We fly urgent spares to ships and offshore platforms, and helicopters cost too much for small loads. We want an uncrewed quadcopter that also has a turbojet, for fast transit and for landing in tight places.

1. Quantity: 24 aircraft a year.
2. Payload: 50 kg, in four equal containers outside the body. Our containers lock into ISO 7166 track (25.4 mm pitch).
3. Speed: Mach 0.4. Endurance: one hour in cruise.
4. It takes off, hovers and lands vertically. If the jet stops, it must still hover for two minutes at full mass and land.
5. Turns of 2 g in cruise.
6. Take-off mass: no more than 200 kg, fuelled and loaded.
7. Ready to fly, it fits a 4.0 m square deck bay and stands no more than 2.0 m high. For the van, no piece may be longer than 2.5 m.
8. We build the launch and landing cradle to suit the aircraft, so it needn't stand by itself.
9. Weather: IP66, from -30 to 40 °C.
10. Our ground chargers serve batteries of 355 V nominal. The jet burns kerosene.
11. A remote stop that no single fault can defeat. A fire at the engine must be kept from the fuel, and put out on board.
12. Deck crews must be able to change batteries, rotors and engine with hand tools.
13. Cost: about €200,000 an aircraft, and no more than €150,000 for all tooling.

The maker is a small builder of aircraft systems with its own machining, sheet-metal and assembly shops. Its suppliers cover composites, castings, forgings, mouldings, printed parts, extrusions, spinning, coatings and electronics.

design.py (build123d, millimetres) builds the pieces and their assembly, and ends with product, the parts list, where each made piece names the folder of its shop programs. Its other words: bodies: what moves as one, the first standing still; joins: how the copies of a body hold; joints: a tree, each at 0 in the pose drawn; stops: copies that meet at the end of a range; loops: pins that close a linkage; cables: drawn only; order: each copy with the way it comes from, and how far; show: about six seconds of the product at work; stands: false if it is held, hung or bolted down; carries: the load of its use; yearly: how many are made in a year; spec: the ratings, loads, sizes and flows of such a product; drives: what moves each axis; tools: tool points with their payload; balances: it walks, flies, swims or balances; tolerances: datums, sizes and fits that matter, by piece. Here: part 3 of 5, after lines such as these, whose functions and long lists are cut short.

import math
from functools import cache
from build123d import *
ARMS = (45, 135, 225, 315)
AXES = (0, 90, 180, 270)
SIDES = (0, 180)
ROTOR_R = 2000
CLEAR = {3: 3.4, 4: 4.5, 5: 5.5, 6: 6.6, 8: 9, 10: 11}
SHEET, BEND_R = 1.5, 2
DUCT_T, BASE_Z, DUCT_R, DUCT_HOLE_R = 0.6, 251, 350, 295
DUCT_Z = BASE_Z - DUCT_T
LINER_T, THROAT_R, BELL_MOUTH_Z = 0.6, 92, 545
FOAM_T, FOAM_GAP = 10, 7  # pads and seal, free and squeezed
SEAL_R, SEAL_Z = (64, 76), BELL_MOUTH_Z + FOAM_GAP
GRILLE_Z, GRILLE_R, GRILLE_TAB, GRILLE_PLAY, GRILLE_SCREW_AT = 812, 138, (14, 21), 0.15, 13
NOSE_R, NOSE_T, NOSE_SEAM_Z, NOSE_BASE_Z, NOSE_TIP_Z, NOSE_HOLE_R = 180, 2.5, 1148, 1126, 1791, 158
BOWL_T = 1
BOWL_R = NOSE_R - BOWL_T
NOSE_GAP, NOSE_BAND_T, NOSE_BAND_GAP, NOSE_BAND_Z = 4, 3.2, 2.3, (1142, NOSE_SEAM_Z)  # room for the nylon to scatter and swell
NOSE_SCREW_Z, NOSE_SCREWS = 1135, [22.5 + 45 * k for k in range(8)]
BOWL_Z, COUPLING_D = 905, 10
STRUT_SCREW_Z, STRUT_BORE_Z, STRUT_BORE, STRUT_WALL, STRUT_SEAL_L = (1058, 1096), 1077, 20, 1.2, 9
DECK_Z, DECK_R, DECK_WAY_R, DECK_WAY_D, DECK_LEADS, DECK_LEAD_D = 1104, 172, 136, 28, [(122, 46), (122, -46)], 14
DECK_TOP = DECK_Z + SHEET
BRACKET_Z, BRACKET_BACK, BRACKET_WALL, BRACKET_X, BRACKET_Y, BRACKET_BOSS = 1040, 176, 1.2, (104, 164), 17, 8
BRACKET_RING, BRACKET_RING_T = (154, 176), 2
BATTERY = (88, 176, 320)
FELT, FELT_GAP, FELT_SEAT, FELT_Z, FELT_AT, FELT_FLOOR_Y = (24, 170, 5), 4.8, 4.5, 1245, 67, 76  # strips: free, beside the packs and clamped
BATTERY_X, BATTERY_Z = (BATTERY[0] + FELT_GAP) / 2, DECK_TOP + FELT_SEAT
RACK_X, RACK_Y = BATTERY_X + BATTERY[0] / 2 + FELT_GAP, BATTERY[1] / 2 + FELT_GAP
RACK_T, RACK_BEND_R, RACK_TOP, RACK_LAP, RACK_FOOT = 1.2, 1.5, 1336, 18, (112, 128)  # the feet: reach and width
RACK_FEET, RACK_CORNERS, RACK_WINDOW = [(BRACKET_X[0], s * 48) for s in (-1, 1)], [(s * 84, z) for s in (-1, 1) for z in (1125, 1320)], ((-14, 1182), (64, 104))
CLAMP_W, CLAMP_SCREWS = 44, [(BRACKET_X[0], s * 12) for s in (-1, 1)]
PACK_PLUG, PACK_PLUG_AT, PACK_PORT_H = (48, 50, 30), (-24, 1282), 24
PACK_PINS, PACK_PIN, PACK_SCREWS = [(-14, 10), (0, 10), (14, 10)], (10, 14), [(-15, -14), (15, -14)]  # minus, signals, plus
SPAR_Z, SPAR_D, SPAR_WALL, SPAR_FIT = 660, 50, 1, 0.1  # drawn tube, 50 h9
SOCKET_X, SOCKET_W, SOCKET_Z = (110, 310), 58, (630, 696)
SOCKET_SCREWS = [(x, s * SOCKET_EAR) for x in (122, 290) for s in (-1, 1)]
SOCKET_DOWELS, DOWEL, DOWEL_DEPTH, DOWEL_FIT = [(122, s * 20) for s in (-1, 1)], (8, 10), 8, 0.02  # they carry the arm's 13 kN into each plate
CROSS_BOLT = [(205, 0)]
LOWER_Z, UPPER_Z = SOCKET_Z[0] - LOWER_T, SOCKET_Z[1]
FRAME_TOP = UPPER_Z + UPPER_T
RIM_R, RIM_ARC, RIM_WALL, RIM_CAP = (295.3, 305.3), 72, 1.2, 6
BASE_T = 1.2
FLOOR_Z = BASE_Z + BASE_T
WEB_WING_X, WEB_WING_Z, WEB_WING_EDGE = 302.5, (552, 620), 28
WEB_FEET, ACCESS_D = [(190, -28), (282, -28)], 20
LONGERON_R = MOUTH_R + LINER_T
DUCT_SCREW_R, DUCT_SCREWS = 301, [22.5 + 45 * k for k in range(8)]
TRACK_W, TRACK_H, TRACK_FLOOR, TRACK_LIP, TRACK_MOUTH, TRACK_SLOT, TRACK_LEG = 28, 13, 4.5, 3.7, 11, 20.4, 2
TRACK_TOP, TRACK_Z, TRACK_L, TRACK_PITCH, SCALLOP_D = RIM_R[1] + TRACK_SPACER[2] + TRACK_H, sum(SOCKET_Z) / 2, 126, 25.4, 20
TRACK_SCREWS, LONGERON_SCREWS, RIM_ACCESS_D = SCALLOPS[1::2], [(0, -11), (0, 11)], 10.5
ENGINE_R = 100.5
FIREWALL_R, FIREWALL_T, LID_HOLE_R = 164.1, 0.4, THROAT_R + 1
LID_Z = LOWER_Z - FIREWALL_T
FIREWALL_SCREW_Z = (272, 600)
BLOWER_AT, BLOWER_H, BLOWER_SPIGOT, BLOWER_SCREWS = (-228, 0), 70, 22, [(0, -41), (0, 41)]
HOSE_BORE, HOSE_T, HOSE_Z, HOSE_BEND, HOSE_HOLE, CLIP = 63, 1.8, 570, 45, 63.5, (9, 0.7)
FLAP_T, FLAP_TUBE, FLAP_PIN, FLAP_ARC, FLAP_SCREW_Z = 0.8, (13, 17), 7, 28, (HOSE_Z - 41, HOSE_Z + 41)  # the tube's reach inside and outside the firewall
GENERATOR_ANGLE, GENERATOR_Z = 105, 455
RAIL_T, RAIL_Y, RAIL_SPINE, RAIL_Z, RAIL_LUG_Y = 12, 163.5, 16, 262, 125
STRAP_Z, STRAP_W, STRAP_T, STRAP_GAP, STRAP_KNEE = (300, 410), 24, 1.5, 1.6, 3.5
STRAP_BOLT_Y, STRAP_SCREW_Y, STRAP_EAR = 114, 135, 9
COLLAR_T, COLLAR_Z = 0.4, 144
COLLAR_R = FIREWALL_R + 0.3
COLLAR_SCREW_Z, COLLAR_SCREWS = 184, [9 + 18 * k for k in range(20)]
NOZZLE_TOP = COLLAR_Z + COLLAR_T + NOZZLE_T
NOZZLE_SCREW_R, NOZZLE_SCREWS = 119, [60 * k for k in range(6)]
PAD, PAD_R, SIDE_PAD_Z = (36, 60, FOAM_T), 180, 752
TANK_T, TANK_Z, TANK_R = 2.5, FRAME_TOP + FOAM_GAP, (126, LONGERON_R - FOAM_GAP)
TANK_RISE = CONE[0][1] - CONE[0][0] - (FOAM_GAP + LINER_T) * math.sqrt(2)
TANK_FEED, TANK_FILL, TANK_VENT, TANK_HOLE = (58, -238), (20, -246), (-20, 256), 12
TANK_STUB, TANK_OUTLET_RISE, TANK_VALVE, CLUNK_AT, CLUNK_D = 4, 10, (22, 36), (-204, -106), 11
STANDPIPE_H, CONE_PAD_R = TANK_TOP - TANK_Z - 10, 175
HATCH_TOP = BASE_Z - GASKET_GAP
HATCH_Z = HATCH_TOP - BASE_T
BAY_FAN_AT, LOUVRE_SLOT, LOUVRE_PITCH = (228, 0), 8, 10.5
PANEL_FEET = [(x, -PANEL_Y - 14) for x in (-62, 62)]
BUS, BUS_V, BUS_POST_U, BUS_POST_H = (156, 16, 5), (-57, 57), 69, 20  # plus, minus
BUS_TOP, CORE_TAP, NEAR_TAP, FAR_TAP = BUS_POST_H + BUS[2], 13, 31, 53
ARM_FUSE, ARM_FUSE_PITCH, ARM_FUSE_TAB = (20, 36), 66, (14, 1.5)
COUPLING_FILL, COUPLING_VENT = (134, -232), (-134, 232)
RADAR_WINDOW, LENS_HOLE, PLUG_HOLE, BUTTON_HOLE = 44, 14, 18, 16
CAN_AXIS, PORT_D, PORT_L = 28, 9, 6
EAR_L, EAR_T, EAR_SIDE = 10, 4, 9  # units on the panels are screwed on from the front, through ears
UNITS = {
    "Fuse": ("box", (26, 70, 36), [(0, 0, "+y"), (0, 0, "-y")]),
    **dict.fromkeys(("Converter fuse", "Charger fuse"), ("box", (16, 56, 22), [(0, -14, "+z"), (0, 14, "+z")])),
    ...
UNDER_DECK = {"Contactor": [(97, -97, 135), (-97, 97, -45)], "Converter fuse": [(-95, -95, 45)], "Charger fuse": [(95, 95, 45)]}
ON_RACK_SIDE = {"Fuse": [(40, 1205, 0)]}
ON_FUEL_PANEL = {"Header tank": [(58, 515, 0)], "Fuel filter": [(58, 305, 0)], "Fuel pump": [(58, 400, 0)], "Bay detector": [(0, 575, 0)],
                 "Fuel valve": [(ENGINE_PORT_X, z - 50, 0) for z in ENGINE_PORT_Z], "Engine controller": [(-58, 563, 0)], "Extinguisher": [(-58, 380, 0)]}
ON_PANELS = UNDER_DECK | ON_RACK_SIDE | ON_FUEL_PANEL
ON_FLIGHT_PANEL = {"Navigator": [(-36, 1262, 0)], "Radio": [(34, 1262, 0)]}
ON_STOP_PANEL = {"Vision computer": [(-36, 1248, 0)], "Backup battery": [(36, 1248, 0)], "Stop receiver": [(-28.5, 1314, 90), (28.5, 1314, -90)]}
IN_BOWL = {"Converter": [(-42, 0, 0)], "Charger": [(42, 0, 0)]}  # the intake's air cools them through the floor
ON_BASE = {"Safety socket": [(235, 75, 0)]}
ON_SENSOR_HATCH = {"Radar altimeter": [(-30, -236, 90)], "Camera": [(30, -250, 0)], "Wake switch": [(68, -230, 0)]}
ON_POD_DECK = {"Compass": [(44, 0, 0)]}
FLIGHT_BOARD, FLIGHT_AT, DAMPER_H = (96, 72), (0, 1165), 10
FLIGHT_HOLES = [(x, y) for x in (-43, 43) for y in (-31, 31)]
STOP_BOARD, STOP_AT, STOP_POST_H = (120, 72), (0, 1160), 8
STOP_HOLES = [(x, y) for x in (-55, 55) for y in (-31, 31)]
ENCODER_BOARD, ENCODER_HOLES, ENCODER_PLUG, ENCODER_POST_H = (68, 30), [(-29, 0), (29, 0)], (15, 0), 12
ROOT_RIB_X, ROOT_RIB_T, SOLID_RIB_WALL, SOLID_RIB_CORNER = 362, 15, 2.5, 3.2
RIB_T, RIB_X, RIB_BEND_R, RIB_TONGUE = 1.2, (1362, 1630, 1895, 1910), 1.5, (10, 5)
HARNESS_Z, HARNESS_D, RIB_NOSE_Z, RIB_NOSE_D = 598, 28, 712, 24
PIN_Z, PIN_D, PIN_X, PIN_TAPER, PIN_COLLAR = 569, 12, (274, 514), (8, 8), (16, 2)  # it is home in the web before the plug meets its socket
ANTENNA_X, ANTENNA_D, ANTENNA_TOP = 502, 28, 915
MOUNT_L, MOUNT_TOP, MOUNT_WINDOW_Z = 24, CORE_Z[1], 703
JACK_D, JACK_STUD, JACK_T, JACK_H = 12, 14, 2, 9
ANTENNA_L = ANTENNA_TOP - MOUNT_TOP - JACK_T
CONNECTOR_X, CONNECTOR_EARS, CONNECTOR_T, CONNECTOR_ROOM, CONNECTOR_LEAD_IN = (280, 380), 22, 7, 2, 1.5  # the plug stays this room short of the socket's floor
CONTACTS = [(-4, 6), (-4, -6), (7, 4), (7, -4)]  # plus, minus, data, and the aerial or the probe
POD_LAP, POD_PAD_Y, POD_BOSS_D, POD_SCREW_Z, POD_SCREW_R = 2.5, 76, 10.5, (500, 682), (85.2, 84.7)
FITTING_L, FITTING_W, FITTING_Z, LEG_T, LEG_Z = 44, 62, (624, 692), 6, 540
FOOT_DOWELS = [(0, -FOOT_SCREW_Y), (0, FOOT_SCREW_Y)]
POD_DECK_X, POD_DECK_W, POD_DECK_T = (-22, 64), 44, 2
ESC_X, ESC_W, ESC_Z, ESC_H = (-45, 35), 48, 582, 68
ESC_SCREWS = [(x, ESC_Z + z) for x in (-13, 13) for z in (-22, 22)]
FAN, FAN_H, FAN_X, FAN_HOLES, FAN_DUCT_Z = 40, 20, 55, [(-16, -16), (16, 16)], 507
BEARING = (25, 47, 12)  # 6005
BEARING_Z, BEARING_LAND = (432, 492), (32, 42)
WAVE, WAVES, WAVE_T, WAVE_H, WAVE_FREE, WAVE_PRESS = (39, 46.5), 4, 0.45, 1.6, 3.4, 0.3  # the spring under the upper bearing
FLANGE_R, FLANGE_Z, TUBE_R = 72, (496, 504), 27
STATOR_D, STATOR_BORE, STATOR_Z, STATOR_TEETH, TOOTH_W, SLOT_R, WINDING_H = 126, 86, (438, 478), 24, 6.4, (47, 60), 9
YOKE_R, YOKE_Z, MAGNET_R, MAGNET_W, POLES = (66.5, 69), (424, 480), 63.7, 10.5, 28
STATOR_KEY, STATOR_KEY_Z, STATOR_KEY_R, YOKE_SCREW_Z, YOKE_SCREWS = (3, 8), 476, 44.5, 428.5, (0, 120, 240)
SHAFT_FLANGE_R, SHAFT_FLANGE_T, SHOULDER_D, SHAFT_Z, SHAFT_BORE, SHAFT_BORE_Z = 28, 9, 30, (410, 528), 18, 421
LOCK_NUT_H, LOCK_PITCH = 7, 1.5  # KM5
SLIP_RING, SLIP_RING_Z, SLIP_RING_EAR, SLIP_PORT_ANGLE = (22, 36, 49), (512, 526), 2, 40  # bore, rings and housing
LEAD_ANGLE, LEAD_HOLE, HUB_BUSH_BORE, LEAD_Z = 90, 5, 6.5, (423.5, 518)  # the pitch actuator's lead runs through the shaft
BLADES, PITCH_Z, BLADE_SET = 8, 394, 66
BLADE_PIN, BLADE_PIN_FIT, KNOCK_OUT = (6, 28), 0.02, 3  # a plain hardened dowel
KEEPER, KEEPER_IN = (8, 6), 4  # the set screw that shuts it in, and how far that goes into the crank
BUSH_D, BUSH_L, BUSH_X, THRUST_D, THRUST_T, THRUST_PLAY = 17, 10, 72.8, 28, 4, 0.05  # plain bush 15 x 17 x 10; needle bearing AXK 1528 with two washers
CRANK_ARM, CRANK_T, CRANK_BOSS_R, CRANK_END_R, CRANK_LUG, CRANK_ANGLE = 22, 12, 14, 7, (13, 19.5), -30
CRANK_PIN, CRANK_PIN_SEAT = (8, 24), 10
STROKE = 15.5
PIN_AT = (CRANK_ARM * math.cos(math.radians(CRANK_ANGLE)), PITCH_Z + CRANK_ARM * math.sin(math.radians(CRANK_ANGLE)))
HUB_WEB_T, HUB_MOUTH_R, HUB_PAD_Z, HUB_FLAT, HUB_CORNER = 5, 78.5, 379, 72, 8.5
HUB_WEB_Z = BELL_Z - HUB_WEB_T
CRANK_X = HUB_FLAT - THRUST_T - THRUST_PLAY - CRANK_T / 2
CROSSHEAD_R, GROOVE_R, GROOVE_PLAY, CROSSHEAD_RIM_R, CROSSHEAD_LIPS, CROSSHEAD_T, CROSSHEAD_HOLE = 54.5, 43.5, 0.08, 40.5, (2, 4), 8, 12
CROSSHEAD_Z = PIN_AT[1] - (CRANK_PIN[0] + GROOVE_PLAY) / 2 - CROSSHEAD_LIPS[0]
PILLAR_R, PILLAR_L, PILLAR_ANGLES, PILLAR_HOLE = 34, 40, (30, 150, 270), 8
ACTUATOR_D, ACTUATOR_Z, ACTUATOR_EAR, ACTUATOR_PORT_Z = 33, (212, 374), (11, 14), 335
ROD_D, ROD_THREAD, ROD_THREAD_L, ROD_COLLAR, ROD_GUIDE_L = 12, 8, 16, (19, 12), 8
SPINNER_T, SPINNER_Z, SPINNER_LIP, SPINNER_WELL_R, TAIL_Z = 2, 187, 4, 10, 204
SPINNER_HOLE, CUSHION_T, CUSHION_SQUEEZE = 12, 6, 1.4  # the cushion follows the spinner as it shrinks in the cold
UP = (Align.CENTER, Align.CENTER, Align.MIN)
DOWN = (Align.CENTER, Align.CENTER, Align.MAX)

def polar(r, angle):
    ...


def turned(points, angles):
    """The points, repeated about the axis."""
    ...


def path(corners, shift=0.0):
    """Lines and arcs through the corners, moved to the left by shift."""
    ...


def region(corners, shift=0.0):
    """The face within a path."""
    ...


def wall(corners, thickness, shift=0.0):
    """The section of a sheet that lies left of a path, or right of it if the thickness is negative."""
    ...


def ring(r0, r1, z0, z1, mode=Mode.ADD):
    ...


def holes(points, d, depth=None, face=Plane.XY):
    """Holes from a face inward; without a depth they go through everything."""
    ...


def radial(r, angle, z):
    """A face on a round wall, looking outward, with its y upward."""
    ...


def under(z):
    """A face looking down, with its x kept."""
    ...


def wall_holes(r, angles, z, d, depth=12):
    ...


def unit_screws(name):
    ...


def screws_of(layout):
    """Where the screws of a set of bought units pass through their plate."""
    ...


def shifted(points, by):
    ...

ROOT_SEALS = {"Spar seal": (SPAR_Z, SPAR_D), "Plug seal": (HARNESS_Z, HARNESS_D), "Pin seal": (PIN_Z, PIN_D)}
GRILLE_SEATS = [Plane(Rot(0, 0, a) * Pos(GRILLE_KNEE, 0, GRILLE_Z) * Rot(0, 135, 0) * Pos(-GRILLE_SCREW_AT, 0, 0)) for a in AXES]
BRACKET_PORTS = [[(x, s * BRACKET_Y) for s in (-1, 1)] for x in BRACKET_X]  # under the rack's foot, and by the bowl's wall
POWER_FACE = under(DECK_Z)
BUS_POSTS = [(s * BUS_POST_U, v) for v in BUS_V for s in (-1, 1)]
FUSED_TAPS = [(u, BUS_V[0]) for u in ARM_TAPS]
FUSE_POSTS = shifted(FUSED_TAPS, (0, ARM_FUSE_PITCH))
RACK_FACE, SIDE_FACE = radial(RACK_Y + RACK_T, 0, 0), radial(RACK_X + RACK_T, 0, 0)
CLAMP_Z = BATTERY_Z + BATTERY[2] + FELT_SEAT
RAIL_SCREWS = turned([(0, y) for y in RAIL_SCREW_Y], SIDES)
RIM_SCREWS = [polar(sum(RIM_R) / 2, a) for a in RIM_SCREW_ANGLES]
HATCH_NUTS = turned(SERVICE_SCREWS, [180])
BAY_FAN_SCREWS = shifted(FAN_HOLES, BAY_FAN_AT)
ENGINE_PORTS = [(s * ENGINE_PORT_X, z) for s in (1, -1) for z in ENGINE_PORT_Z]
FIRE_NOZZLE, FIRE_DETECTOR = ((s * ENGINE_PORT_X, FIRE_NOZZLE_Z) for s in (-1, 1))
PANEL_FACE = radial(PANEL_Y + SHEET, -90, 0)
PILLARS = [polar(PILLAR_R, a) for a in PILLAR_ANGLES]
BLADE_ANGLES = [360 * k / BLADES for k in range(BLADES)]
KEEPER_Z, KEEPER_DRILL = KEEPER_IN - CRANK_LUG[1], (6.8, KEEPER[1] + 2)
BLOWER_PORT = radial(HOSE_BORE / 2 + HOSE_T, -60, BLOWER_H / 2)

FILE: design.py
def make_blower():
    """An in-line blower that draws outside air through the base plate."""
    r = HOSE_BORE / 2
    with BuildPart() as blower:
        with BuildSketch():
            SlotCenterToCenter(2 * BLOWER_SCREWS[1][1], 12, rotation=90)
        extrude(amount=10)
        ring(0, r + HOSE_T, 0, BLOWER_H)
        ring(0, r, BLOWER_H, BLOWER_H + BLOWER_SPIGOT)
        with Locations(BLOWER_PORT):
            Cylinder(PORT_D / 2, 2 * PORT_L)
        holes([(0, 0)], HOSE_BORE - 3)
        ring(0, r / 2, 15, BLOWER_H)
        for k in range(5):
            with Locations(radial(0.72 * r, 72 * k, BLOWER_H / 2)):
                Box(1.5, 24, 0.55 * r, rotation=(0, 0, 35))
        holes(BLOWER_SCREWS, 4, 8, under(0))
    return blower.part


def make_cooling_hose():
    """Leads the blower's air across the fuel bay to the top of the engine bay."""
    start = FLOOR_Z + BLOWER_H
    way = Plane.XZ * Wire(path([(BLOWER_AT[0], start), (BLOWER_AT[0], HOSE_Z, HOSE_BEND), (-4 - FIREWALL_R, HOSE_Z)]))
    with BuildPart() as hose:
        with BuildSketch(Plane((*BLOWER_AT, start))):
            Circle(HOSE_BORE / 2 + HOSE_T)
            Circle(HOSE_BORE / 2, mode=Mode.SUBTRACT)
        sweep(path=way)
    return hose.part


def make_fire_flap():
    """The hose's steel spigot in the firewall. Its two half flaps are drawn open, as the air holds them; when the air stops, a spring shuts them."""
    r, (inside, outside), pin = HOSE_BORE / 2, FLAP_TUBE, FLAP_PIN - FIREWALL_R
    (r0, r1), (z0, z1) = (FIREWALL_R, FIREWALL_R + FLAP_T), (FLAP_SCREW_Z[0] - 7, FLAP_SCREW_Z[1] + 7)
    end = radial(FIREWALL_R + outside, 180, HOSE_Z)
    with BuildPart() as flap:
        revolve(Rot(0, 0, 180 - FLAP_ARC / 2) * (Plane.XZ * region([(r0, z0), (r1, z0), (r1, z1), (r0, z1)])), Axis.Z, FLAP_ARC)
        with Locations(end):
            Cylinder(r, inside + outside, align=DOWN)
        holes([(0, 0)], 2 * (r - FLAP_T), inside + outside + 10, end)
        for z in FLAP_SCREW_Z:
            wall_holes(FIREWALL_R, [180], z, CLEAR[4])
        with BuildSketch(Plane.XY.offset(HOSE_Z)):
            with Locations((pin, 0)):
                Circle(r - 1.5)
                Rectangle(2 * r, 2 * r, align=(Align.MAX, Align.CENTER), mode=Mode.SUBTRACT)
        extrude(amount=FLAP_T, both=True)
        with Locations(Plane((pin, 0, HOSE_Z), z_dir=(0, 1, 0))):
            Cylinder(1.5, 2 * r - FLAP_T)
    return flap.part


def make_hose_clip():
    r, (width, thickness) = HOSE_BORE / 2 + HOSE_T - 0.2, CLIP
    with BuildPart() as clip:
        ring(r, r + thickness, -width / 2, width / 2)
        with Locations((-r - 4.3, 0, 0)):
            Box(8, 20, width + 2)
    return clip.part


def make_hex_post(d, flats, length, stud=6):
    with BuildPart() as post:
        with BuildSketch():
            RegularPolygon(flats / 2, 6, major_radius=False)
        extrude(amount=length)
        Cylinder(d / 2, stud, align=DOWN)
        holes([(0, 0)], d, stud + 3, Plane.XY.offset(length))
    return post.part


def make_dowel(d, length):
    with BuildPart() as dowel:
        Cylinder(d / 2, length, align=UP)
        chamfer(dowel.edges().filter_by(GeomType.CIRCLE), d / 10)
    return dowel.part


def make_lock_nut():
    with BuildPart() as nut:
        revolve(Plane.XZ * region([(BEARING[0] / 2, 0), (16, 0), (19, 2), (19, LOCK_NUT_H), (BEARING[0] / 2, LOCK_NUT_H)]), Axis.Z)
        with PolarLocations(19, 4):
            Box(4, 5, 3 * LOCK_NUT_H, mode=Mode.SUBTRACT)
    return nut.part


def unit_port(name, k):
    """The face from which a unit's port stands out."""
    shape, (_, length, height), ports = UNITS[name]
    x, y, side = ports[k]
    if side == "+z":
        return Plane((x, y, height))
    way = 1 if side == "+y" else -1
    return Plane((x, way * length / 2, CAN_AXIS if shape == "can" else height / 2), z_dir=(0, way, 0))

def make_unit(name):
    shape, (width, length, height), ports = UNITS[name]
    screws = unit_screws(name)
    with BuildPart() as unit:
        if shape == "can":
            with Locations((0, 0, CAN_AXIS)):
                Cylinder(width / 2, length, rotation=(90, 0, 0))
            fillet(unit.edges().filter_by(GeomType.CIRCLE), width / 5)
            Box(width / 2, length / 2, CAN_AXIS, align=UP)
        else:
            with BuildSketch():
                Circle(width / 2) if shape == "pot" else RectangleRounded(width, length, 4)
            extrude(amount=height)
            chamfer(unit.edges().group_by(Axis.Z)[-1], 1.5)
        if shape == "finned":
            with Locations((-width / 2 + 12, 0, height)), GridLocations(6, 0, 3, 1):
                Box(3, length - 50, 12, mode=Mode.SUBTRACT)
        with Locations(*[unit_port(name, k).offset(-2) for k in range(len(ports))]):
            Cylinder(PORT_D / 2, PORT_L + 2, align=UP)
        if name in ON_PANELS:
            with BuildSketch():
                RectangleRounded(2 * (screws[1][0] or EAR_SIDE) + 8, 2 * screws[1][1] + EAR_L, 2)
            extrude(amount=EAR_T)
            holes(screws, CLEAR[4], EAR_T, Plane.XY.offset(EAR_T))
        else:
            holes(screws, 4, 8, under(0))
        if name == "Extinguisher":
            holes([(0, 0)], 3, PORT_L, unit_port(name, 4).offset(PORT_L))
        if name == "Safety socket":
            holes([(0, 0)], PLUG_HOLE - 4, 16, under(0))
        if name == "Wake switch":
            Cylinder(BUTTON_HOLE / 2 - 2, BASE_T, align=DOWN)
    return unit.part


def make_arm_fuse():
    """A cartridge with a bolt tab at each end."""
    (d, length), (width, thickness) = ARM_FUSE, ARM_FUSE_TAB
    with BuildPart() as fuse:
        with Locations((0, ARM_FUSE_PITCH / 2, thickness / 2)):
            Box(width, ARM_FUSE_PITCH + width, thickness)
            Cylinder(d / 2, length, rotation=(90, 0, 0))
        holes([(0, 0), (0, ARM_FUSE_PITCH)], CLEAR[5])
    return fuse.part


def make_safety_plug():
    with BuildPart() as plug:
        Cylinder(PLUG_HOLE / 2 - 2, 15, align=UP)
        Cylinder(PLUG_HOLE / 2 - 1, 8, align=DOWN)
        with Locations((0, 0, -8)):
            Box(20, 5, 14, align=DOWN)
    return plug.part


PACK_SOCKET = Plane((BATTERY[0] / 2, PACK_PLUG_AT[0], PACK_PLUG_AT[1] - BATTERY_Z), x_dir=(0, 1, 0), z_dir=(1, 0, 0))
PACK_PORTS = {"plus": Plane((PACK_PLUG[0] / 2, 8, PACK_PORT_H), z_dir=(1, 0, 0)), "minus": Plane((0, -PACK_PLUG[1] / 2, PACK_PORT_H), z_dir=(0, -1, 0)),
              "monitor": Plane((-12, 12, PACK_PLUG[2])), "coil": Plane((12, 12, PACK_PLUG[2]))}


def make_battery():
    """Its socket lies flush in its side, and it is lifted out of the rack by the two recesses in its ends."""
    with BuildPart() as pack:
        with BuildSketch():
            RectangleRounded(*BATTERY[:2], 6)
        extrude(amount=BATTERY[2])
        chamfer(pack.edges().group_by(Axis.Z)[-1], 3)
        chamfer(pack.edges().group_by(Axis.Z)[0], 3)
        with Locations(*[(0, s * BATTERY[1] / 2, BATTERY[2] - 30) for s in (-1, 1)]):
            Box(BATTERY[0] - 20, 24, 22, mode=Mode.SUBTRACT)
        holes(PACK_PINS, PACK_PIN[0] + 0.1, PACK_PIN[1] + 2, PACK_SOCKET)
        holes(PACK_SCREWS, 5, 12, PACK_SOCKET)
    return pack.part


def make_battery_plug():
    """Put in by hand and screwed to its pack. It hangs on limp leads, so its contacts carry none of the pack's weight."""
    with BuildPart() as plug:
        with BuildSketch():
            RectangleRounded(*PACK_PLUG[:2], 4)
        extrude(amount=PACK_PLUG[2])
        with Locations(*PACK_PINS):
            Cylinder(PACK_PIN[0] / 2, PACK_PIN[1], align=DOWN)
        with Locations(*PACK_PORTS.values()):
            Cylinder(PORT_D / 2, 2 * PORT_L)
        holes(PACK_SCREWS, CLEAR[5])
    return plug.part


CONNECTOR_HOLES, PLUG_TIP = [(s * CONNECTOR_EARS, 0) for s in (-1, 1)], 7


def make_root_socket():
    """Stands along z. Its flange is screwed to the back of the web's wing; its funnel leads the plug in, and its insert floats."""
    r, bore, mouth, back, floor = HARNESS_D / 2, HARNESS_D / 2 - 2, 6, CONNECTOR_X[0] - WEB_WING_X, -PLUG_TIP - CONNECTOR_ROOM
    with BuildPart() as socket:
        with BuildSketch():
            RectangleRounded(2 * CONNECTOR_EARS + 9, HARNESS_D + 4, 5)
        extrude(amount=-CONNECTOR_T)
        with Locations((0, 0, back)):
            Cylinder(r, mouth - back, align=UP)
        holes([(0, 0)], 2 * bore, mouth - floor, Plane.XY.offset(mouth))
        with Locations((0, 0, mouth)):
            Cone(bore, bore + CONNECTOR_LEAD_IN, CONNECTOR_LEAD_IN, align=DOWN, mode=Mode.SUBTRACT)
        with Locations((0, r - 3, floor)):
            Box(3, 4, 11, align=UP)
        holes(CONNECTOR_HOLES, 4)
    return socket.part


def make_root_plug():
    with BuildPart() as plug:
        r, tip, rib = HARNESS_D / 2, WEB_WING_X - PLUG_TIP, ROOT_RIB_X
        revolve(Plane.XZ * region([(0, tip), (r - 3, tip), (r - 2.1, tip + 1), (r - 2.1, tip + 14), (r, tip + 14), (r, rib - 3), (r + 3, rib - 3), (r + 3, rib),
                                   (r, rib), (r, CONNECTOR_X[1]), (0, CONNECTOR_X[1])]), Axis.Z)
        with Locations((0, r - 3, tip)):
            Box(3.4, 4.4, 13.5, align=UP, mode=Mode.SUBTRACT)
    return plug.part


def make_rod_socket():
    """A bulkhead jack. It is wired before the skin goes on, and the rod is screwed onto it from outside."""
    with BuildPart() as jack:
        with BuildSketch():
            RegularPolygon(8.5, 6, major_radius=False)
        extrude(amount=JACK_T)
        with Locations((0, 0, -JACK_STUD)):
            Cylinder(JACK_D / 2, JACK_STUD + JACK_T + JACK_H, align=UP)
    return jack.part


def make_antenna():
    with BuildPart() as antenna:
        Cylinder(ANTENNA_D / 2, ANTENNA_L, align=UP)
        fillet(antenna.edges().sort_by(Axis.Z)[-1], 2)
        holes([(0, 0)], JACK_D, JACK_H + 2, under(0))
    return antenna.part


def make_pitot_probe():
    """The rod on the first arm stands in the free stream: its mouth takes the ram pressure, and four side holes the static one."""
    with BuildPart() as probe:
        add(make_antenna())
        holes([(0, 0)], 6, 30, Plane.XY.offset(ANTENNA_L))
        wall_holes(ANTENNA_D / 2, AXES, ANTENNA_L - 3 * ANTENNA_D, 2)
    return probe.part


def make_coupling():
    with BuildPart() as coupling:
        with BuildSketch():
            RegularPolygon(7, 6, major_radius=False)
        extrude(amount=3)
        Cylinder(4, 10, align=UP)
        Cylinder(COUPLING_D / 2, 9, align=DOWN)
        holes([(0, 0)], 5.5)
    return coupling.part


def make_fire_detector():
    with BuildPart() as detector:
        with BuildSketch():
            RegularPolygon(7, 6, major_radius=False)
        extrude(amount=3)
        Cylinder(PORT_D / 2, 10, align=UP)
        Cylinder(COUPLING_D / 2, 9, align=DOWN)
        Cylinder(3, 40, align=DOWN)
    return detector.part


def make_tank_fitting(rise, stub=8, head=8):
    """A spin-welded fitting whose pipe rises inside the tank; stub and head: the diameters of its two ends."""
    with BuildPart() as fitting:
        r = TANK_HOLE / 2
        revolve(Plane.XZ * region([(3, -16), (stub / 2, -16), (stub / 2, -TANK_STUB), (r + 3, -TANK_STUB), (r + 3, 0), (r, 0), (r, TANK_T + 1), (4, TANK_T + 2), (4, rise), (3, rise)]), Axis.Z)
        if head > 8:
            ring(3, head / 2, rise - 20, rise)
    return fitting.part


TANK_VALVE_PORTS = [Plane((0, 0, -TANK_VALVE[1]), z_dir=(0, 0, -1)), radial(TANK_VALVE[0] / 2, 180, 10 - TANK_VALVE[1])]


def make_tank_valve():
    """Screwed straight onto the outlet, so that no hose is under the tank's head while it is shut."""
    d, height = TANK_VALVE
    with BuildPart() as valve:
        Cylinder(d / 2, height, align=DOWN)
        with Locations(*TANK_VALVE_PORTS):
            Cylinder(PORT_D / 2, 2 * PORT_L)
        holes([(0, 0)], COUPLING_D, 14)
    return valve.part


def make_clunk():
    """A weight on a limp hose: it falls to where the fuel lies, upright or level."""
    with BuildPart() as clunk:
        Sphere(CLUNK_D / 2)
        holes([(0, 0)], 5, face=Plane.YZ)
    return clunk.part


ESC_Y = (LEG_T - FITTING_W / 2, LEG_T - FITTING_W / 2 + ESC_W)
ESC_BOTTOM, ESC_TOP, ESC_PORT_L = ESC_Z - ESC_H / 2, ESC_Z + ESC_H / 2, 3
ESC_IN = [Plane((ESC_X[0], 2 * y, HARNESS_Z + z), z_dir=(-1, 0, 0)) for y, z in CONTACTS[:3]]
ESC_PHASES = [Plane((ESC_X[0] + 6, y, ESC_BOTTOM), z_dir=(0, 0, -1)) for y in (-14, 0, 14)]
ESC_SIGNALS = {"encoder": Plane((ENCODER_PLUG[0], 0, ESC_BOTTOM), z_dir=(0, 0, -1)),
               **{name: Plane((ESC_X[1] - 7, ESC_Y[side], z), z_dir=(0, 2 * side - 1, 0))
                  for name, side, z in (("compass", 1, 605), ("slip ring", 1, 570), ("fan", 0, 590), ("thermistor", 0, 560))}}
FAN_SCREWS = shifted(FAN_HOLES, (FAN_X, 0))


def make_motor_controller():
    """Its fins stand in a tunnel. The fan draws air from the slot round the arm and blows it down the tunnel onto the winding."""
    with BuildPart() as controller:
        with Locations((sum(ESC_X) / 2, sum(ESC_Y) / 2, ESC_Z)):
            Box(ESC_X[1] - ESC_X[0], ESC_W, ESC_H)
        fillet(controller.edges().filter_by(Axis.Y).group_by(Axis.X)[0], 1.5)
        with BuildSketch(Plane.XY.offset(ESC_TOP)):
            with Locations((FAN_X, 0)):
                Rectangle(FAN, FAN)
                Rectangle(FAN - 2, FAN - 2, mode=Mode.SUBTRACT)
        extrude(amount=FAN_DUCT_Z - ESC_TOP)
        with Locations((FAN_X, 0, ESC_Z)), GridLocations(0, 5, 1, 7):
            Box(FAN, 0.8, ESC_H)
        with Locations(*[(x, y, ESC_TOP) for x, y in FAN_SCREWS]):
            Box(8, 8, 10, align=DOWN)
        with Locations(*ESC_IN, *ESC_PHASES, *ESC_SIGNALS.values()):
            Cylinder(PORT_D / 2, 2 * ESC_PORT_L)
        holes(FAN_SCREWS, 3, 8, Plane.XY.offset(ESC_TOP))
        holes(ESC_SCREWS, 4, 9, radial(-ESC_Y[0], -90, 0))
    return controller.part


def make_fan():
    with BuildPart() as fan:
        with BuildSketch():
            RectangleRounded(FAN, FAN, 3)
            Circle(FAN / 2 - 1, mode=Mode.SUBTRACT)
            Circle(FAN / 5)
        extrude(amount=FAN_H)
        for k in range(5):
            with Locations(radial(FAN / 3, 72 * k, FAN_H / 2)):
                Box(1, FAN_H - 6, 12, rotation=(0, 0, 35))
        holes(FAN_HOLES, CLEAR[3])
    return fan.part


def make_stator():
    """The laminated stack: 24 teeth with shoes, and a keyway."""
    with BuildPart() as stator:
        with BuildSketch(Plane.XY.offset(STATOR_Z[0])):
            Circle(STATOR_D / 2)
            Circle(SLOT_R[1], mode=Mode.SUBTRACT)
            with PolarLocations(STATOR_D / 2, STATOR_TEETH, 180 / STATOR_TEETH):
                Rectangle(10, 2.4, mode=Mode.SUBTRACT)
            with PolarLocations(sum(SLOT_R) / 2, STATOR_TEETH):
                Rectangle(SLOT_R[1] - SLOT_R[0] + 2, TOOTH_W)
            Circle(SLOT_R[0])
            Circle(STATOR_BORE / 2, mode=Mode.SUBTRACT)
            Rectangle(STATOR_KEY[0] + 0.1, STATOR_KEY_R + 0.5, align=(Align.CENTER, Align.MIN), mode=Mode.SUBTRACT)
        extrude(amount=STATOR_Z[1] - STATOR_Z[0])
    return stator.part


def make_winding():
    """A coil round each tooth, joined by the ring of the star point."""
    (z0, z1), middle, (r0, r1) = STATOR_Z, sum(STATOR_Z) / 2, (SLOT_R[0] + 0.1, SLOT_R[1] - 0.7)
    with BuildPart() as coil:
        with BuildSketch(Plane.XY.offset(z0 - 5.5)):
            Polygon((r0, -6), (r1, -7.6), (r1, 7.6), (r0, 6), align=None)
        extrude(amount=z1 - z0 + 11)
        with Locations((sum(SLOT_R) / 2, 0, middle)):
            Box(STATOR_D, TOOTH_W, z1 - z0, mode=Mode.SUBTRACT)
    with BuildPart() as winding:
        ring(SLOT_R[0] + 2, SLOT_R[1] - 3, z1 + WINDING_H - 4, z1 + WINDING_H)
        with PolarLocations(0, STATOR_TEETH):
            add(coil.part)
    return winding.part


def make_magnet_ring():
    with BuildPart() as rotor:
        ring(*YOKE_R, *YOKE_Z)
        with Locations((0, 0, STATOR_Z[0] - 1)), PolarLocations(MAGNET_R, POLES):
            Box(3.5, MAGNET_W, STATOR_Z[1] - STATOR_Z[0] + 2, align=(Align.MIN, Align.CENTER, Align.MIN))
        wall_holes(YOKE_R[1], YOKE_SCREWS, YOKE_SCREW_Z, CLEAR[3])
    return rotor.part


def make_encoder_magnet():
    with BuildPart() as holder:
        Cylinder(SHAFT_BORE / 2 - 0.03, 6, align=DOWN)
    return holder.part


def make_wave_spring():
    """As fitted, squeezed from WAVE_FREE, with its crests pressing on the bearing's outer ring."""
    def rim(d):
        return Edge.make_spline([(*polar(d / 2, a), (WAVE_H + WAVE_PRESS - WAVE_T) * math.sin(math.radians(WAVES * a / 2)) ** 2) for a in range(0, 360, 9)], periodic=True)
    with BuildPart() as spring:
        add(Solid.extrude(Face.make_surface_from_curves(*map(rim, WAVE)), (0, 0, WAVE_T)))
    return spring.part


SLIP_EAR_Z = FLANGE_Z[1] + ENCODER_POST_H
ENCODER_Z = SLIP_EAR_Z + SLIP_RING_EAR + ENCODER_POST_H
SLIP_PORT = radial(SLIP_RING[2] / 2, SLIP_PORT_ANGLE, sum(SLIP_RING_Z) / 2)


def make_slip_ring_case():
    with BuildPart() as case:
        with BuildSketch(Plane.XY.offset(SLIP_EAR_Z)):
            SlotCenterToCenter(2 * ENCODER_HOLES[1][0], 8)
        extrude(amount=SLIP_RING_EAR)
        ring(0, SLIP_RING[2] / 2, *SLIP_RING_Z)
        with Locations(SLIP_PORT):
            Cylinder(3, 2 * ESC_PORT_L)
        holes([(0, 0)], SLIP_RING[1] + 0.2)
        holes(ENCODER_HOLES, CLEAR[3])
    return case.part


ACTUATOR_PORT = radial(ACTUATOR_D / 2, LEAD_ANGLE, ACTUATOR_PORT_Z)
ACTUATOR_SEAT_Z = HUB_WEB_Z - PILLAR_L
ROD_END_Z = ACTUATOR_Z[1] - ROD_GUIDE_L - STROKE - ROD_COLLAR[1]


def make_actuator_case():
    """Motor, gears, lead screw and driver in one can on the rotor's axis. Three ears hang it from the hub, and its tail carries the spinner."""
    (z0, z1), (ear_w, ear_h) = ACTUATOR_Z, ACTUATOR_EAR
    with BuildPart() as case:
        ring(0, ACTUATOR_D / 2, z0, z1)
        ring(0, SPINNER_HOLE / 2 - 0.25, TAIL_Z, z0)
        with BuildSketch(Plane.XY.offset(ACTUATOR_SEAT_Z)):
            with PolarLocations(PILLAR_R / 2, len(PILLARS), PILLAR_ANGLES[0]):
                SlotCenterToCenter(PILLAR_R, ear_w)
        extrude(amount=-ear_h)
        with Locations(ACTUATOR_PORT):
            Cylinder(PORT_D / 2, 2 * PORT_L)
        with BuildSketch(Plane.XY.offset(ROD_END_Z)):
            RegularPolygon(ROD_COLLAR[0] / 2 + 0.05, 6, major_radius=False)
        extrude(amount=ROD_COLLAR[1] + STROKE, mode=Mode.SUBTRACT)
        holes([(0, 0)], ROD_D + 0.1, ROD_GUIDE_L, Plane.XY.offset(z1))
        holes([(0, 0)], 6, 13, under(TAIL_Z))
        holes(PILLARS, CLEAR[5])
    return case.part


def make_actuator_rod():
    with BuildPart() as rod:
        with BuildSketch(Plane.XY.offset(ROD_END_Z)):
            RegularPolygon(ROD_COLLAR[0] / 2, 6, major_radius=False)
        extrude(amount=ROD_COLLAR[1])
        ring(0, ROD_D / 2, ROD_END_Z, CROSSHEAD_Z)
        ring(0, ROD_THREAD / 2, CROSSHEAD_Z, CROSSHEAD_Z + ROD_THREAD_L)
    return rod.part


# The turbojet's gas path, from the nozzle up to the bell mouth
JET_WALL = 1.5
JET_CAN = ENGINE_R - JET_WALL
JET_PATH = [(50, 110), (61, 180, 30), (61, 226, 8), (JET_CAN, 250, 15), (JET_CAN, 480, 10), (44, 480, 24), (44, BELL_MOUTH_Z, 22), (70, BELL_MOUTH_Z)]
JET_RIM = [(60, 542.5), (64, BELL_MOUTH_Z), (77, BELL_MOUTH_Z), (77, 537), (60, 537)]
JET_SHAFT_R, JET_TUNNEL_Z, JET_DIFFUSER_Z, JET_VANE_Z, JET_TURBINE_Z = 10, (214, 458), 464, (214, 226), (198, 210)
JET_PORT_Y = ENGINE_R + 8
GENERATOR_PORT = radial(JET_PORT_Y, GENERATOR_ANGLE, GENERATOR_Z)


def make_engine_casing():
    """Can, front cover with starter and generator, and exhaust cone."""
    with BuildPart() as casing:
        revolve(Plane.XZ * wall(JET_PATH, -JET_WALL), Axis.Z)
        revolve(Plane.XZ * region(JET_RIM), Axis.Z)
        revolve(Plane.XZ * wall([(ENGINE_R - 0.2, 466), (ENGINE_R - 0.2, 514, 30), (45, 520)], 1), Axis.Z)
        for z in STRAP_Z:
            for side in (-1, 1):
                bead = z + side * (STRAP_W / 2 + 2.2)
                ring(ENGINE_R - 1, ENGINE_R + 2, bead - 2, bead + 2)
        revolve(Plane.XZ * region([(0, 526), (9, 526), (22, 548, 10), (22, 634, 21), (0, 634)]), Axis.Z)
        revolve(Plane.XZ * region([(0, 128), (3, 128), (36, 160, 30), (37, 194), (0, 194)]), Axis.Z)
        for angle in (90, 210, 330):
            for strut in ([(10, 532), (47.5, 532), (56, 541), (10, 541)], [(30, 182), (61.7, 186), (61.7, 192), (30, 192)]):
                extrude(Rot(0, 0, angle) * (Plane.XZ * region(strut)), 1.5, both=True)
        with Locations(*[radial(JET_PORT_Y, -90, 0).location * Pos(*p) for p in ENGINE_PORTS]):
            Cylinder(PORT_D / 2, 11, align=DOWN)
        with Locations(GENERATOR_PORT):
            Cylinder(PORT_D / 2, 8.5, align=DOWN)
    return casing.part


def make_engine_core():
    """Diffuser, bearing tunnel and turbine guide vanes."""
    (z0, z1), land = JET_TUNNEL_Z, JET_SHAFT_R + 0.03
    with BuildPart() as core:
        revolve(Plane.XZ * region([(land, z0), (38, z0), (38, JET_VANE_Z[1]), (21, 240), (21, z1 - 10), (88, z1), (88, JET_DIFFUSER_Z), (land, JET_DIFFUSER_Z),
                                   (land, z1 - 8), (16, z1 - 8), (16, z0 + 14), (land, z0 + 14)]), Axis.Z)
        with BuildSketch(Plane.XY.offset(JET_DIFFUSER_Z)):
            with PolarLocations(0, 13):
                Polygon((66, 0), (80, 34), (73, 37), align=None)
        extrude(amount=JET_PATH[4][1] - JET_DIFFUSER_Z)
        for k in range(15):
            with Locations(radial(48.5, 24 * k, sum(JET_VANE_Z) / 2 - 1)):
                Box(2, 11, 24, rotation=(0, 0, 50))
    return core.part


def make_engine_combustor():
    """The annular liner with its air holes and vaporiser tubes."""
    with BuildPart() as liner:
        revolve(Plane.XZ * wall([(58.5, 228), (88, 258, 10), (88, 440, 12), (32, 440, 12), (32, 246, 10), (38.9, JET_VANE_Z[1] + 0.55)], -1), Axis.Z)
        for z, d in ((290, 14), (340, 9), (390, 6)):
            wall_holes(88, [45 * k for k in range(8)], z, d)
        with Locations((0, 0, 440.5)), PolarLocations(60, 8):
            Cylinder(5, 120, align=DOWN)
        holes([polar(60, 45 * k) for k in range(8)], 8, 122, Plane.XY.offset(442))
    return liner.part


def make_engine_spool():
    """Radial compressor and axial turbine on one shaft."""
    (z0, z1), deck = JET_TURBINE_Z, JET_DIFFUSER_Z + 1
    with BuildPart() as spool:
        revolve(Plane.XZ * region([(0, z0), (38, z0), (38, z1), (JET_SHAFT_R, z1), (JET_SHAFT_R, deck), (62, deck), (62, deck + 2), (13, deck + 4, 36),
                                   (12, 514), (5, 523), (0, 523)]), Axis.Z)
        vane = region([(8, deck + 1), (61.5, deck + 1), (61.5, 479), (43, 479, 16), (43, 510), (8, 510)])
        for k in range(12):
            extrude(Rot(0, 0, 30 * k) * (Plane.XZ * vane), 0.7, both=True)
        for k in range(20):
            with Locations(radial(48, 18 * k, (z0 + z1) / 2)):
                Box(1.8, 13, 24, rotation=(0, 0, -45))
    return spool.part


# ---------------------------------------------------------------- where each copy stands

def about(angles, places):
    return [Rot(0, 0, a) * p for a in angles for p in places]


def on(face, points):
    return [face.location * Pos(*p) for p in points]


def level(z):
    return Plane.XY.offset(z)


def beneath(z, points):
    """Copies that look down, at points given from above."""
    return [Pos(x, y, z) * Rot(180, 0, 0) for x, y in points]


def behind(face, thickness, points):
    return [p * BACK for p in on(face.offset(-thickness), points)]


def in_pods(places, arms=ARMS):
    return about(arms, [Pos(ROTOR_R, 0, 0) * p for p in places])


def in_rotors(places, arms=ARMS):
    return in_pods(about(BLADE_ANGLES, places), arms)


def handed(place):
    """A place at each blade, worked out for its rotor's hand."""
    return [p for angle, hand in zip(ARMS, HANDS) for p in in_rotors([place(hand)], [angle])]


def crank_place(hand):
    return Pos(CRANK_X, 0, PITCH_Z) * Rot(hand * CRANK_ANGLE, 0, 0)


HANDS = (1, -1, 1, -1)  # 1 turns clockwise seen from the nose
CW_ARMS, CCW_ARMS = ARMS[::2], ARMS[1::2]
FUEL_FACE, FLIGHT_FACE, STOP_FACE = PANEL_FACE, radial(RACK_Y + RACK_T, 270, 0), radial(RACK_Y + RACK_T, 90, 0)
RACK_WALLS = [SIDE_FACE, STOP_FACE, radial(RACK_X + RACK_T, 180, 0), FLIGHT_FACE]
TONGUE_FACE = radial(LONGERON_R, 0, TRACK_Z)
POD_DECK_TOP = FITTING_Z[1] + POD_DECK_T
BACK, ACROSS = Rot(180, 0, 0), Rot(0, 0, 90)
HOME = [Location()]
AT = {
    "Duct": HOME, "Intake lip": HOME, "Liner": HOME, "Nose cone": HOME, "Centre bowl": HOME, "Avionics deck": HOME,
    "Firewall": HOME, "Exhaust collar": HOME, "Nozzle": HOME, "Fuel tank": HOME, "Fuel panel": HOME, "Grille": HOME,
    "Engine casing": HOME, "Engine core": HOME, "Engine combustor": HOME, "Engine spool": HOME, "Cooling hose": HOME, "Battery clamp": HOME,
    "Intake seal": [Pos(0, 0, SEAL_Z - FOAM_T)],
    "Duct band": HOME,
    "Nose band": [Pos(0, 0, NOSE_BAND_Z[0])],
    "Strut": about(AXES, [Pos(NOSE_R, 0, 0)]),
    "Strut seal": [*[radial(LONGERON_R + SHEET, a, STRUT_BORE_Z).location for a in AXES], *[radial(-BRACKET_BACK, a + 180, STRUT_BORE_Z).location for a in AXES]],
    "Deck bracket": about(AXES, HOME),
    "Bracket ring": [Pos(0, 0, BRACKET_Z - BRACKET_RING_T)],
    "Deck bush": on(level(DECK_TOP), [polar(DECK_WAY_R, a) for a in AXES]),
    "Power bush": on(level(DECK_TOP), turned(DECK_LEADS, SIDES)),
    "Flight panel": [Rot(0, 0, 270)],
    "Stop panel": [Rot(0, 0, 90)],
    "Rack side": about(SIDES, HOME),
    "Battery": about(SIDES, [Pos(BATTERY_X, 0, BATTERY_Z)]),
    "Battery plug": about(SIDES, [Pos(BATTERY_X, 0, BATTERY_Z) * PACK_SOCKET.location]),
    "Battery pad": [*[p for face in RACK_WALLS for p in behind(face, RACK_T, [(s * FELT_AT, FELT_Z) for s in (-1, 1)])],
                    *[Pos(0, s * FELT_FLOOR_Y, DECK_TOP) * ACROSS for s in (-1, 1)],
                    *on(radial(-FELT_GAP / 2, 0, FELT_Z), [(s * FELT_AT, 0) for s in (-1, 1)]), Pos(0, 0, CLAMP_Z) * ACROSS * BACK],
    "Breather": beneath(BOWL_Z - BOWL_T, [(0, 0)]),
    "Longeron": about(AXES, HOME),
    "Frame rim": about(AXES, HOME),
    "Spar socket": about(ARMS, [Pos(0, 0, SPAR_Z)]),
    "Plate dowel": about(ARMS, on(level(LOWER_Z), SOCKET_DOWELS) + beneath(FRAME_TOP, SOCKET_DOWELS)),
    "Firewall lid": [Pos(0, 0, LID_Z)],
    "Lower plate": [Pos(0, 0, LOWER_Z)],
    "Upper plate": [Pos(0, 0, UPPER_Z)],
    "Frame web": about(ARMS, HOME),
    "Rib bush": about(ARMS, [radial(x + RIB_T, 0, HARNESS_Z).location for x in RIB_X]),
    "Firewall bush": on(FUEL_FACE, ENGINE_PORTS),
    "Generator bush": [radial(FIREWALL_R, GENERATOR_ANGLE, GENERATOR_Z).location],
    "Firewall seal": [Pos(0, 0, FLOOR_Z)],
    "Throat seal": [Pos(0, 0, SOCKET_Z[0])],
    **{name: about(ARMS, [radial(DUCT_R + DUCT_T, 0, z).location]) for name, (z, _) in ROOT_SEALS.items()},
    "Base plate": [Pos(0, 0, BASE_Z)],
    "Access plug": beneath(BASE_Z, turned(CROSS_BOLT, ARMS)),
    "Sensor hatch": [Pos(0, 0, HATCH_Z)],
    "Service gasket": [Pos(0, 0, HATCH_TOP) * Rot(0, 0, 180)],
    "Blower": on(level(FLOOR_Z), [BLOWER_AT]),
    "Hose clip": on(level(FLOOR_Z + BLOWER_H + BLOWER_SPIGOT / 2), [BLOWER_AT]) + [radial(FIREWALL_R + 10.5, 180, HOSE_Z).location],
    "Fire flap": HOME,
    "Bay fan": on(level(FLOOR_Z), [BAY_FAN_AT]),
    "Bay fan nut": on(level(FLOOR_Z + FAN_H), BAY_FAN_SCREWS),
    "Cargo track": [radial(TRACK_TOP - TRACK_H, a, TRACK_Z).location for a in AXES],
    "Track spacer": about(AXES, on(radial(RIM_R[1], 0, TRACK_Z), TRACK_SCREWS)),
    "Track cover": [radial(TRACK_TOP, a, TRACK_Z).location for a in AXES],
    "Engine rail": about(SIDES, HOME),
    "Engine strap": about(SIDES, [Pos(0, 0, z) for z in STRAP_Z]),
    "Collar ring": [Pos(0, 0, COLLAR_SCREW_Z)],
    "Tank pad": [*about(ARMS, [Pos(PAD_R, 0, FRAME_TOP)]), *[radial(LONGERON_R, a, SIDE_PAD_Z).location * BACK for a in AXES],
                 *about(ARMS, [Pos(CONE_PAD_R, 0, CONE_PAD_R + TANK_RISE) * Rot(0, -45, 0) * Pos(0, 0, FOAM_GAP - FOAM_T)])],
    "Tank outlet": on(level(TANK_Z), [TANK_FEED]),
    "Tank valve": on(level(TANK_Z - TANK_STUB), [TANK_FEED]),
    "Clunk": on(level(TANK_Z + TANK_T + CLUNK_D / 2), [CLUNK_AT]),
    "Tank standpipe": on(level(TANK_Z), [TANK_FILL]),
    "Vent standpipe": on(level(TANK_Z), [TANK_VENT]),
    "Fill coupling": on(level(FLOOR_Z), [COUPLING_FILL]),
    "Vent valve": on(level(FLOOR_Z), [COUPLING_VENT]),
    "Fire nozzle": on(FUEL_FACE, [FIRE_NOZZLE]),
    "Fire detector": on(FUEL_FACE, [FIRE_DETECTOR]),
    "Coupling nut": beneath(BASE_Z, [COUPLING_FILL, COUPLING_VENT]) + behind(FUEL_FACE, SHEET, [FIRE_NOZZLE, FIRE_DETECTOR]) + [Pos(0, 0, BOWL_Z)],
    "Busbar": on(POWER_FACE.offset(BUS_POST_H), [(0, v) for v in BUS_V]),
    "Insulator": on(POWER_FACE, BUS_POSTS),
    "Fuse post": on(POWER_FACE, FUSE_POSTS),
    "Arm fuse": on(POWER_FACE.offset(BUS_TOP), FUSED_TAPS),
    "Safety plug": on(level(FLOOR_Z), [ON_BASE["Safety socket"][0][:2]]),
    "Flight board": on(FLIGHT_FACE.offset(DAMPER_H), [FLIGHT_AT]),
    "Damper": on(FLIGHT_FACE, shifted(FLIGHT_HOLES, FLIGHT_AT)),
    "Stop board": on(STOP_FACE.offset(STOP_POST_H - RACK_T), [STOP_AT]),
    "Board standoff": on(STOP_FACE.offset(-RACK_T), shifted(STOP_HOLES, STOP_AT)),
    "Root socket": about(ARMS, [radial(WEB_WING_X, 0, HARNESS_Z).location]),
    "Root plug": about(ARMS, [radial(0, 0, HARNESS_Z).location]),
    "Root fairing": about(ARMS, HOME),
    "Spar": about(ARMS, [Pos(0, 0, SPAR_Z)]),
    "Spar sleeve": about(ARMS, [Pos(0, 0, SPAR_Z)]),
    "Root rib": about(ARMS, [Pos(ROOT_RIB_X + ROOT_RIB_T / 2, 0, 0)]),
    "Root core": about(ARMS, HOME),
    "Arm core": about(ARMS, HOME),
    "Rib": about(ARMS, [Pos(x, 0, 0) for x in RIB_X]),
    "Stringer": about(ARMS, HOME),
    "Twist pin": about(ARMS, [radial(0, 0, PIN_Z).location]),
    "Arm skin": about(ARMS, HOME),
    "Antenna mount": about(ARMS, [Pos(ANTENNA_X, 0, 0)]),
    "Rod socket": about(ARMS, [Pos(ANTENNA_X, 0, MOUNT_TOP)]),

    "Pitot probe": about(ARMS[:1], [Pos(ANTENNA_X, 0, MOUNT_TOP + JACK_T)]),
    "Antenna": about(ARMS[1:], [Pos(ANTENNA_X, 0, MOUNT_TOP + JACK_T)]),
    **{name: in_pods(HOME) for name in ("Tip fitting", "Pod shell", "Pod cover", "Motor controller", "Motor base", "Stator", "Winding", "Magnet ring", "Motor bell", "Motor shaft",
                                        "Slip ring case", "Hub", "Actuator case", "Actuator rod", "Spinner")},
    "Fan": in_pods([Pos(FAN_X, 0, ESC_TOP)]),
    "Spinner cushion": in_pods([Pos(0, 0, TAIL_Z - CUSHION_SQUEEZE / 2)]),  # squeezed between washer and spinner
    "Spinner washer": in_pods(beneath(TAIL_Z, [(0, 0)])),
    "Stator key": in_pods([radial(STATOR_KEY_R - STATOR_KEY[1], 90, STATOR_KEY_Z).location]),
    "Pod deck": in_pods([Pos(0, 0, FITTING_Z[1])]),
    "Pod standoff": in_pods([radial(FITTING_W / 2, a, POD_SCREW_Z[1]).location for a in AXES[1::2]]),
    "Foot dowel": in_pods(on(level(FLANGE_Z[0] + 1), FOOT_DOWELS)),
    "Bearing inner": in_pods([Pos(0, 0, z) for z in BEARING_Z]),
    "Bearing outer": in_pods([Pos(0, 0, z) for z in BEARING_Z]),
    "Bearing spacer": in_pods([Pos(0, 0, BEARING_Z[0] + BEARING[2])]),
    "Wave spring": in_pods([Pos(0, 0, BEARING_Z[1] - WAVE_H)]),
    "Lock nut": in_pods([Pos(0, 0, BEARING_Z[1] + BEARING[2])]),
    "Slip ring": in_pods([Pos(0, 0, SLIP_RING_Z[0])]),
    "Encoder magnet": in_pods([Pos(0, 0, SHAFT_Z[1])]),
    "Encoder post": in_pods(on(level(FLANGE_Z[1]), ENCODER_HOLES) + on(level(SLIP_EAR_Z + SLIP_RING_EAR), ENCODER_HOLES)),
    "Encoder board": in_pods([Pos(0, 0, ENCODER_Z)]),
    "Blade CW": in_rotors([Pos(0, 0, PITCH_Z) * Rot(-BLADE_SET, 0, 0)], CW_ARMS),
    "Blade CCW": in_rotors([Pos(0, 0, PITCH_Z) * Rot(BLADE_SET, 0, 0)], CCW_ARMS),
    "Blade bush": in_rotors([radial(BUSH_X, 0, PITCH_Z).location]),
    "Thrust bearing": in_rotors([radial(HUB_FLAT - THRUST_T, 0, PITCH_Z).location]),
    "Crank": in_rotors([crank_place(1)], CW_ARMS),
    "Crank CCW": in_rotors([crank_place(-1)], CCW_ARMS),
    "Crank pin": handed(lambda hand: Plane((CRANK_X - CRANK_T / 2 + CRANK_PIN_SEAT, hand * PIN_AT[0], PIN_AT[1]), z_dir=(-1, 0, 0)).location),
    "Blade pin": handed(lambda hand: crank_place(hand) * Pos(0, 0, KEEPER_Z + BLADE_PIN[1]) * BACK),
    "Pin keeper": handed(lambda hand: crank_place(hand) * Pos(0, 0, KEEPER_Z - KEEPER[1]) * BACK),
    "Crosshead": in_pods([Pos(0, 0, CROSSHEAD_Z)]),
    "Lead bush": in_pods(beneath(CROSSHEAD_Z, [polar(PILLAR_R, LEAD_ANGLE)])),
    "Hub bush": in_pods(beneath(HUB_WEB_Z, [polar(PILLAR_R, LEAD_ANGLE)])),
    "Rod nut": in_pods([Pos(0, 0, CROSSHEAD_Z + CROSSHEAD_T)]),
    "Pillar": in_pods(beneath(HUB_WEB_Z, PILLARS)),
    "Strap nut": about(SIDES, [p * BACK for p in on(Plane.YZ.offset(RAIL_T / 2 - STRAP_GAP - STRAP_T), [(STRAP_BOLT_Y, z) for z in STRAP_Z])]),
    "Nozzle nut": on(level(NOZZLE_TOP), [polar(NOZZLE_SCREW_R, a) for a in NOZZLE_SCREWS]),
    "Flap nut": [radial(FIREWALL_R - FIREWALL_T - 0.05, 180, z).location * BACK for z in FLAP_SCREW_Z],
}
MOUNTS = [(POWER_FACE, UNDER_DECK), (FUEL_FACE, ON_FUEL_PANEL), (FLIGHT_FACE, ON_FLIGHT_PANEL), (STOP_FACE, ON_STOP_PANEL), *[(face, ON_RACK_SIDE) for face in RACK_WALLS[::2]],
          (level(BOWL_Z), IN_BOWL), (level(FLOOR_Z), ON_BASE), (level(HATCH_TOP), ON_SENSOR_HATCH), *[(Plane(p), ON_POD_DECK) for p in in_pods([Pos(0, 0, POD_DECK_TOP)])]]
for mount, layout in MOUNTS:
    for unit, spots in layout.items():
        AT.setdefault(unit, []).extend(mount.location * Pos(u, v) * Rot(0, 0, turn) for u, v, turn in spots)

# Self-clinching nuts: thread and places
NUTS = {
    "Grille nut": (4, [seat.offset(-SHEET).location * BACK for seat in GRILLE_SEATS]),
    "Web nut": (5, about(ARMS, on(level(FLOOR_Z + SHEET), WEB_FEET))),
    "Track nut": (6, about(AXES, behind(TONGUE_FACE, 0, TRACK_SCREWS))),
    "Longeron nut": (5, about(AXES, behind(TONGUE_FACE, 0, LONGERON_SCREWS))),
    "Panel nut": (5, on(level(FLOOR_Z + SHEET), PANEL_FEET) + beneath(LOWER_Z - SHEET, PANEL_FEET)),
    "Hatch nut": (5, on(level(FLOOR_Z), HATCH_NUTS)),
    "Duct nut": (4, on(level(FLOOR_Z), [polar(DUCT_SCREW_R, a) for a in DUCT_SCREWS])),
    "Nose nut": (4, [radial(BOWL_R, a, NOSE_SCREW_Z).location * BACK for a in NOSE_SCREWS]),
    "Deck nut": (4, beneath(DECK_Z, turned(RACK_FEET, AXES)) + behind(POWER_FACE, SHEET, screws_of(UNDER_DECK))),
    "Rack nut": (4, about(SIDES, behind(SIDE_FACE, RACK_T, RACK_CORNERS + screws_of(ON_RACK_SIDE)) + beneath(RACK_TOP - RACK_T, CLAMP_SCREWS))),
    "Fuel unit nut": (4, behind(FUEL_FACE, SHEET, screws_of(ON_FUEL_PANEL))),
}

# Screws: standard and places. All are stainless A4-80. Those without a lock nut are set with thread locker, which also seals them; in the engine bay with a grade for 230 C
SCREWS = {
    "Socket top screw": ("ISO7380 M6x16", about(ARMS, on(level(FRAME_TOP), SOCKET_SCREWS))),
    "Socket bottom screw": ("ISO7380 M6x16", about(ARMS, beneath(LID_Z, SOCKET_SCREWS[:2]))),
    "Web screw": ("ISO7380 M6x16", about(ARMS, beneath(LOWER_Z - SHEET, SOCKET_SCREWS[2:]))),
    "Spar bolt": ("ISO4762 M10x70", about(ARMS, beneath(LOWER_Z - SHEET, CROSS_BOLT))),
    "Wing screw": ("ISO7380 M4x8", about(ARMS, on(radial(WEB_WING_X + SHEET, 0, HARNESS_Z), CONNECTOR_HOLES))),
    "Rim top screw": ("ISO7380 M4x10", on(level(FRAME_TOP), turned(RIM_SCREWS, AXES))),
    "Rim bottom screw": ("ISO7380 M4x10", beneath(LOWER_Z, turned(RIM_SCREWS, AXES))),
    "Rail screw": ("ISO4762 M6x16", on(level(SOCKET_Z[0]), RAIL_SCREWS)),
    "Strap bolt": ("ISO4762 M6x14", about(SIDES, on(Plane.YZ.offset(RAIL_T / 2 + STRAP_T), [(STRAP_BOLT_Y, z) for z in STRAP_Z]))),
    "Strap screw": ("ISO4762 M6x14", about(SIDES, on(Plane.YZ.offset(RAIL_T / 2 + STRAP_T), [(STRAP_SCREW_Y, z) for z in STRAP_Z]))),
    "Firewall screw": ("ISO7380 M4x8", [radial(FIREWALL_R, a, z).location for a in AXES[1::2] for z in FIREWALL_SCREW_Z]),
    "Flap screw": ("ISO7380 M4x8", [radial(FIREWALL_R + FLAP_T, 180, z).location for z in FLAP_SCREW_Z]),
    "Collar screw": ("ISO7380 M6x10", [radial(COLLAR_R + COLLAR_T, a, COLLAR_SCREW_Z).location for a in COLLAR_SCREWS]),
    "Nozzle screw": ("ISO7380 M4x8", beneath(COLLAR_Z, [polar(NOZZLE_SCREW_R, a) for a in NOZZLE_SCREWS])),
    "Panel top screw": ("ISO7380 M5x8", on(level(SOCKET_Z[0]), PANEL_FEET)),
    "Base screw": ("ISO7380 M5x8", beneath(BASE_Z, turned(WEB_FEET, ARMS) + PANEL_FEET)),
    "Longeron screw": ("ISO7380 M5x6", about(AXES, on(radial(RIM_R[0] + RIM_WALL, 0, TRACK_Z), LONGERON_SCREWS))),
    "Strut outer screw": ("ISO7380 M5x12", [radial(LONGERON_R + SHEET, a, z).location for a in AXES for z in STRUT_SCREW_Z]),
    "Strut inner screw": ("ISO7380 M5x16", [radial(BRACKET_BACK, a, z).location * BACK for a in AXES for z in STRUT_SCREW_Z]),
    "Ring screw": ("ISO7380 M4x10", beneath(BRACKET_Z - BRACKET_RING_T, turned(BRACKET_PORTS[1], AXES))),
    "Deck screw": ("ISO7380 M4x10", on(level(DECK_TOP), turned(BRACKET_PORTS[1], AXES)) + on(level(DECK_TOP + RACK_T), turned(BRACKET_PORTS[0], AXES))),
    "Rack screw": ("ISO7380 M4x6", on(level(DECK_TOP + RACK_T), turned(RACK_FEET, AXES)) + about(SIDES, on(SIDE_FACE.offset(RACK_T), RACK_CORNERS))),
    "Clamp screw": ("ISO7380 M4x6", on(level(RACK_TOP + RACK_T), turned(CLAMP_SCREWS, SIDES))),
    "Plug screw": ("ISO4762 M5x40", [plug * Pos(*p, PACK_PLUG[2]) for plug in AT["Battery plug"] for p in PACK_SCREWS]),
    "Nose screw": ("ISO7380 M4x10", [radial(NOSE_R, a, NOSE_SCREW_Z).location for a in NOSE_SCREWS]),
    "Grille screw": ("ISO7380 M4x6", [seat.offset(GRILLE_PLAY + LINER_T).location for seat in GRILLE_SEATS]),
    "Duct screw": ("ISO7380 M4x8", beneath(DUCT_Z, [polar(DUCT_SCREW_R, a) for a in DUCT_SCREWS])),
    "Track screw": ("ISO10642 M6x55", about(AXES, on(radial(TRACK_TOP - TRACK_H + TRACK_FLOOR - 0.05, 0, TRACK_Z), TRACK_SCREWS))),
    "Hatch screw": ("ISO7380 M5x8", beneath(HATCH_Z, HATCH_NUTS)),
    "Power unit screw": ("ISO7380 M4x8", on(POWER_FACE.offset(EAR_T), screws_of(UNDER_DECK))),
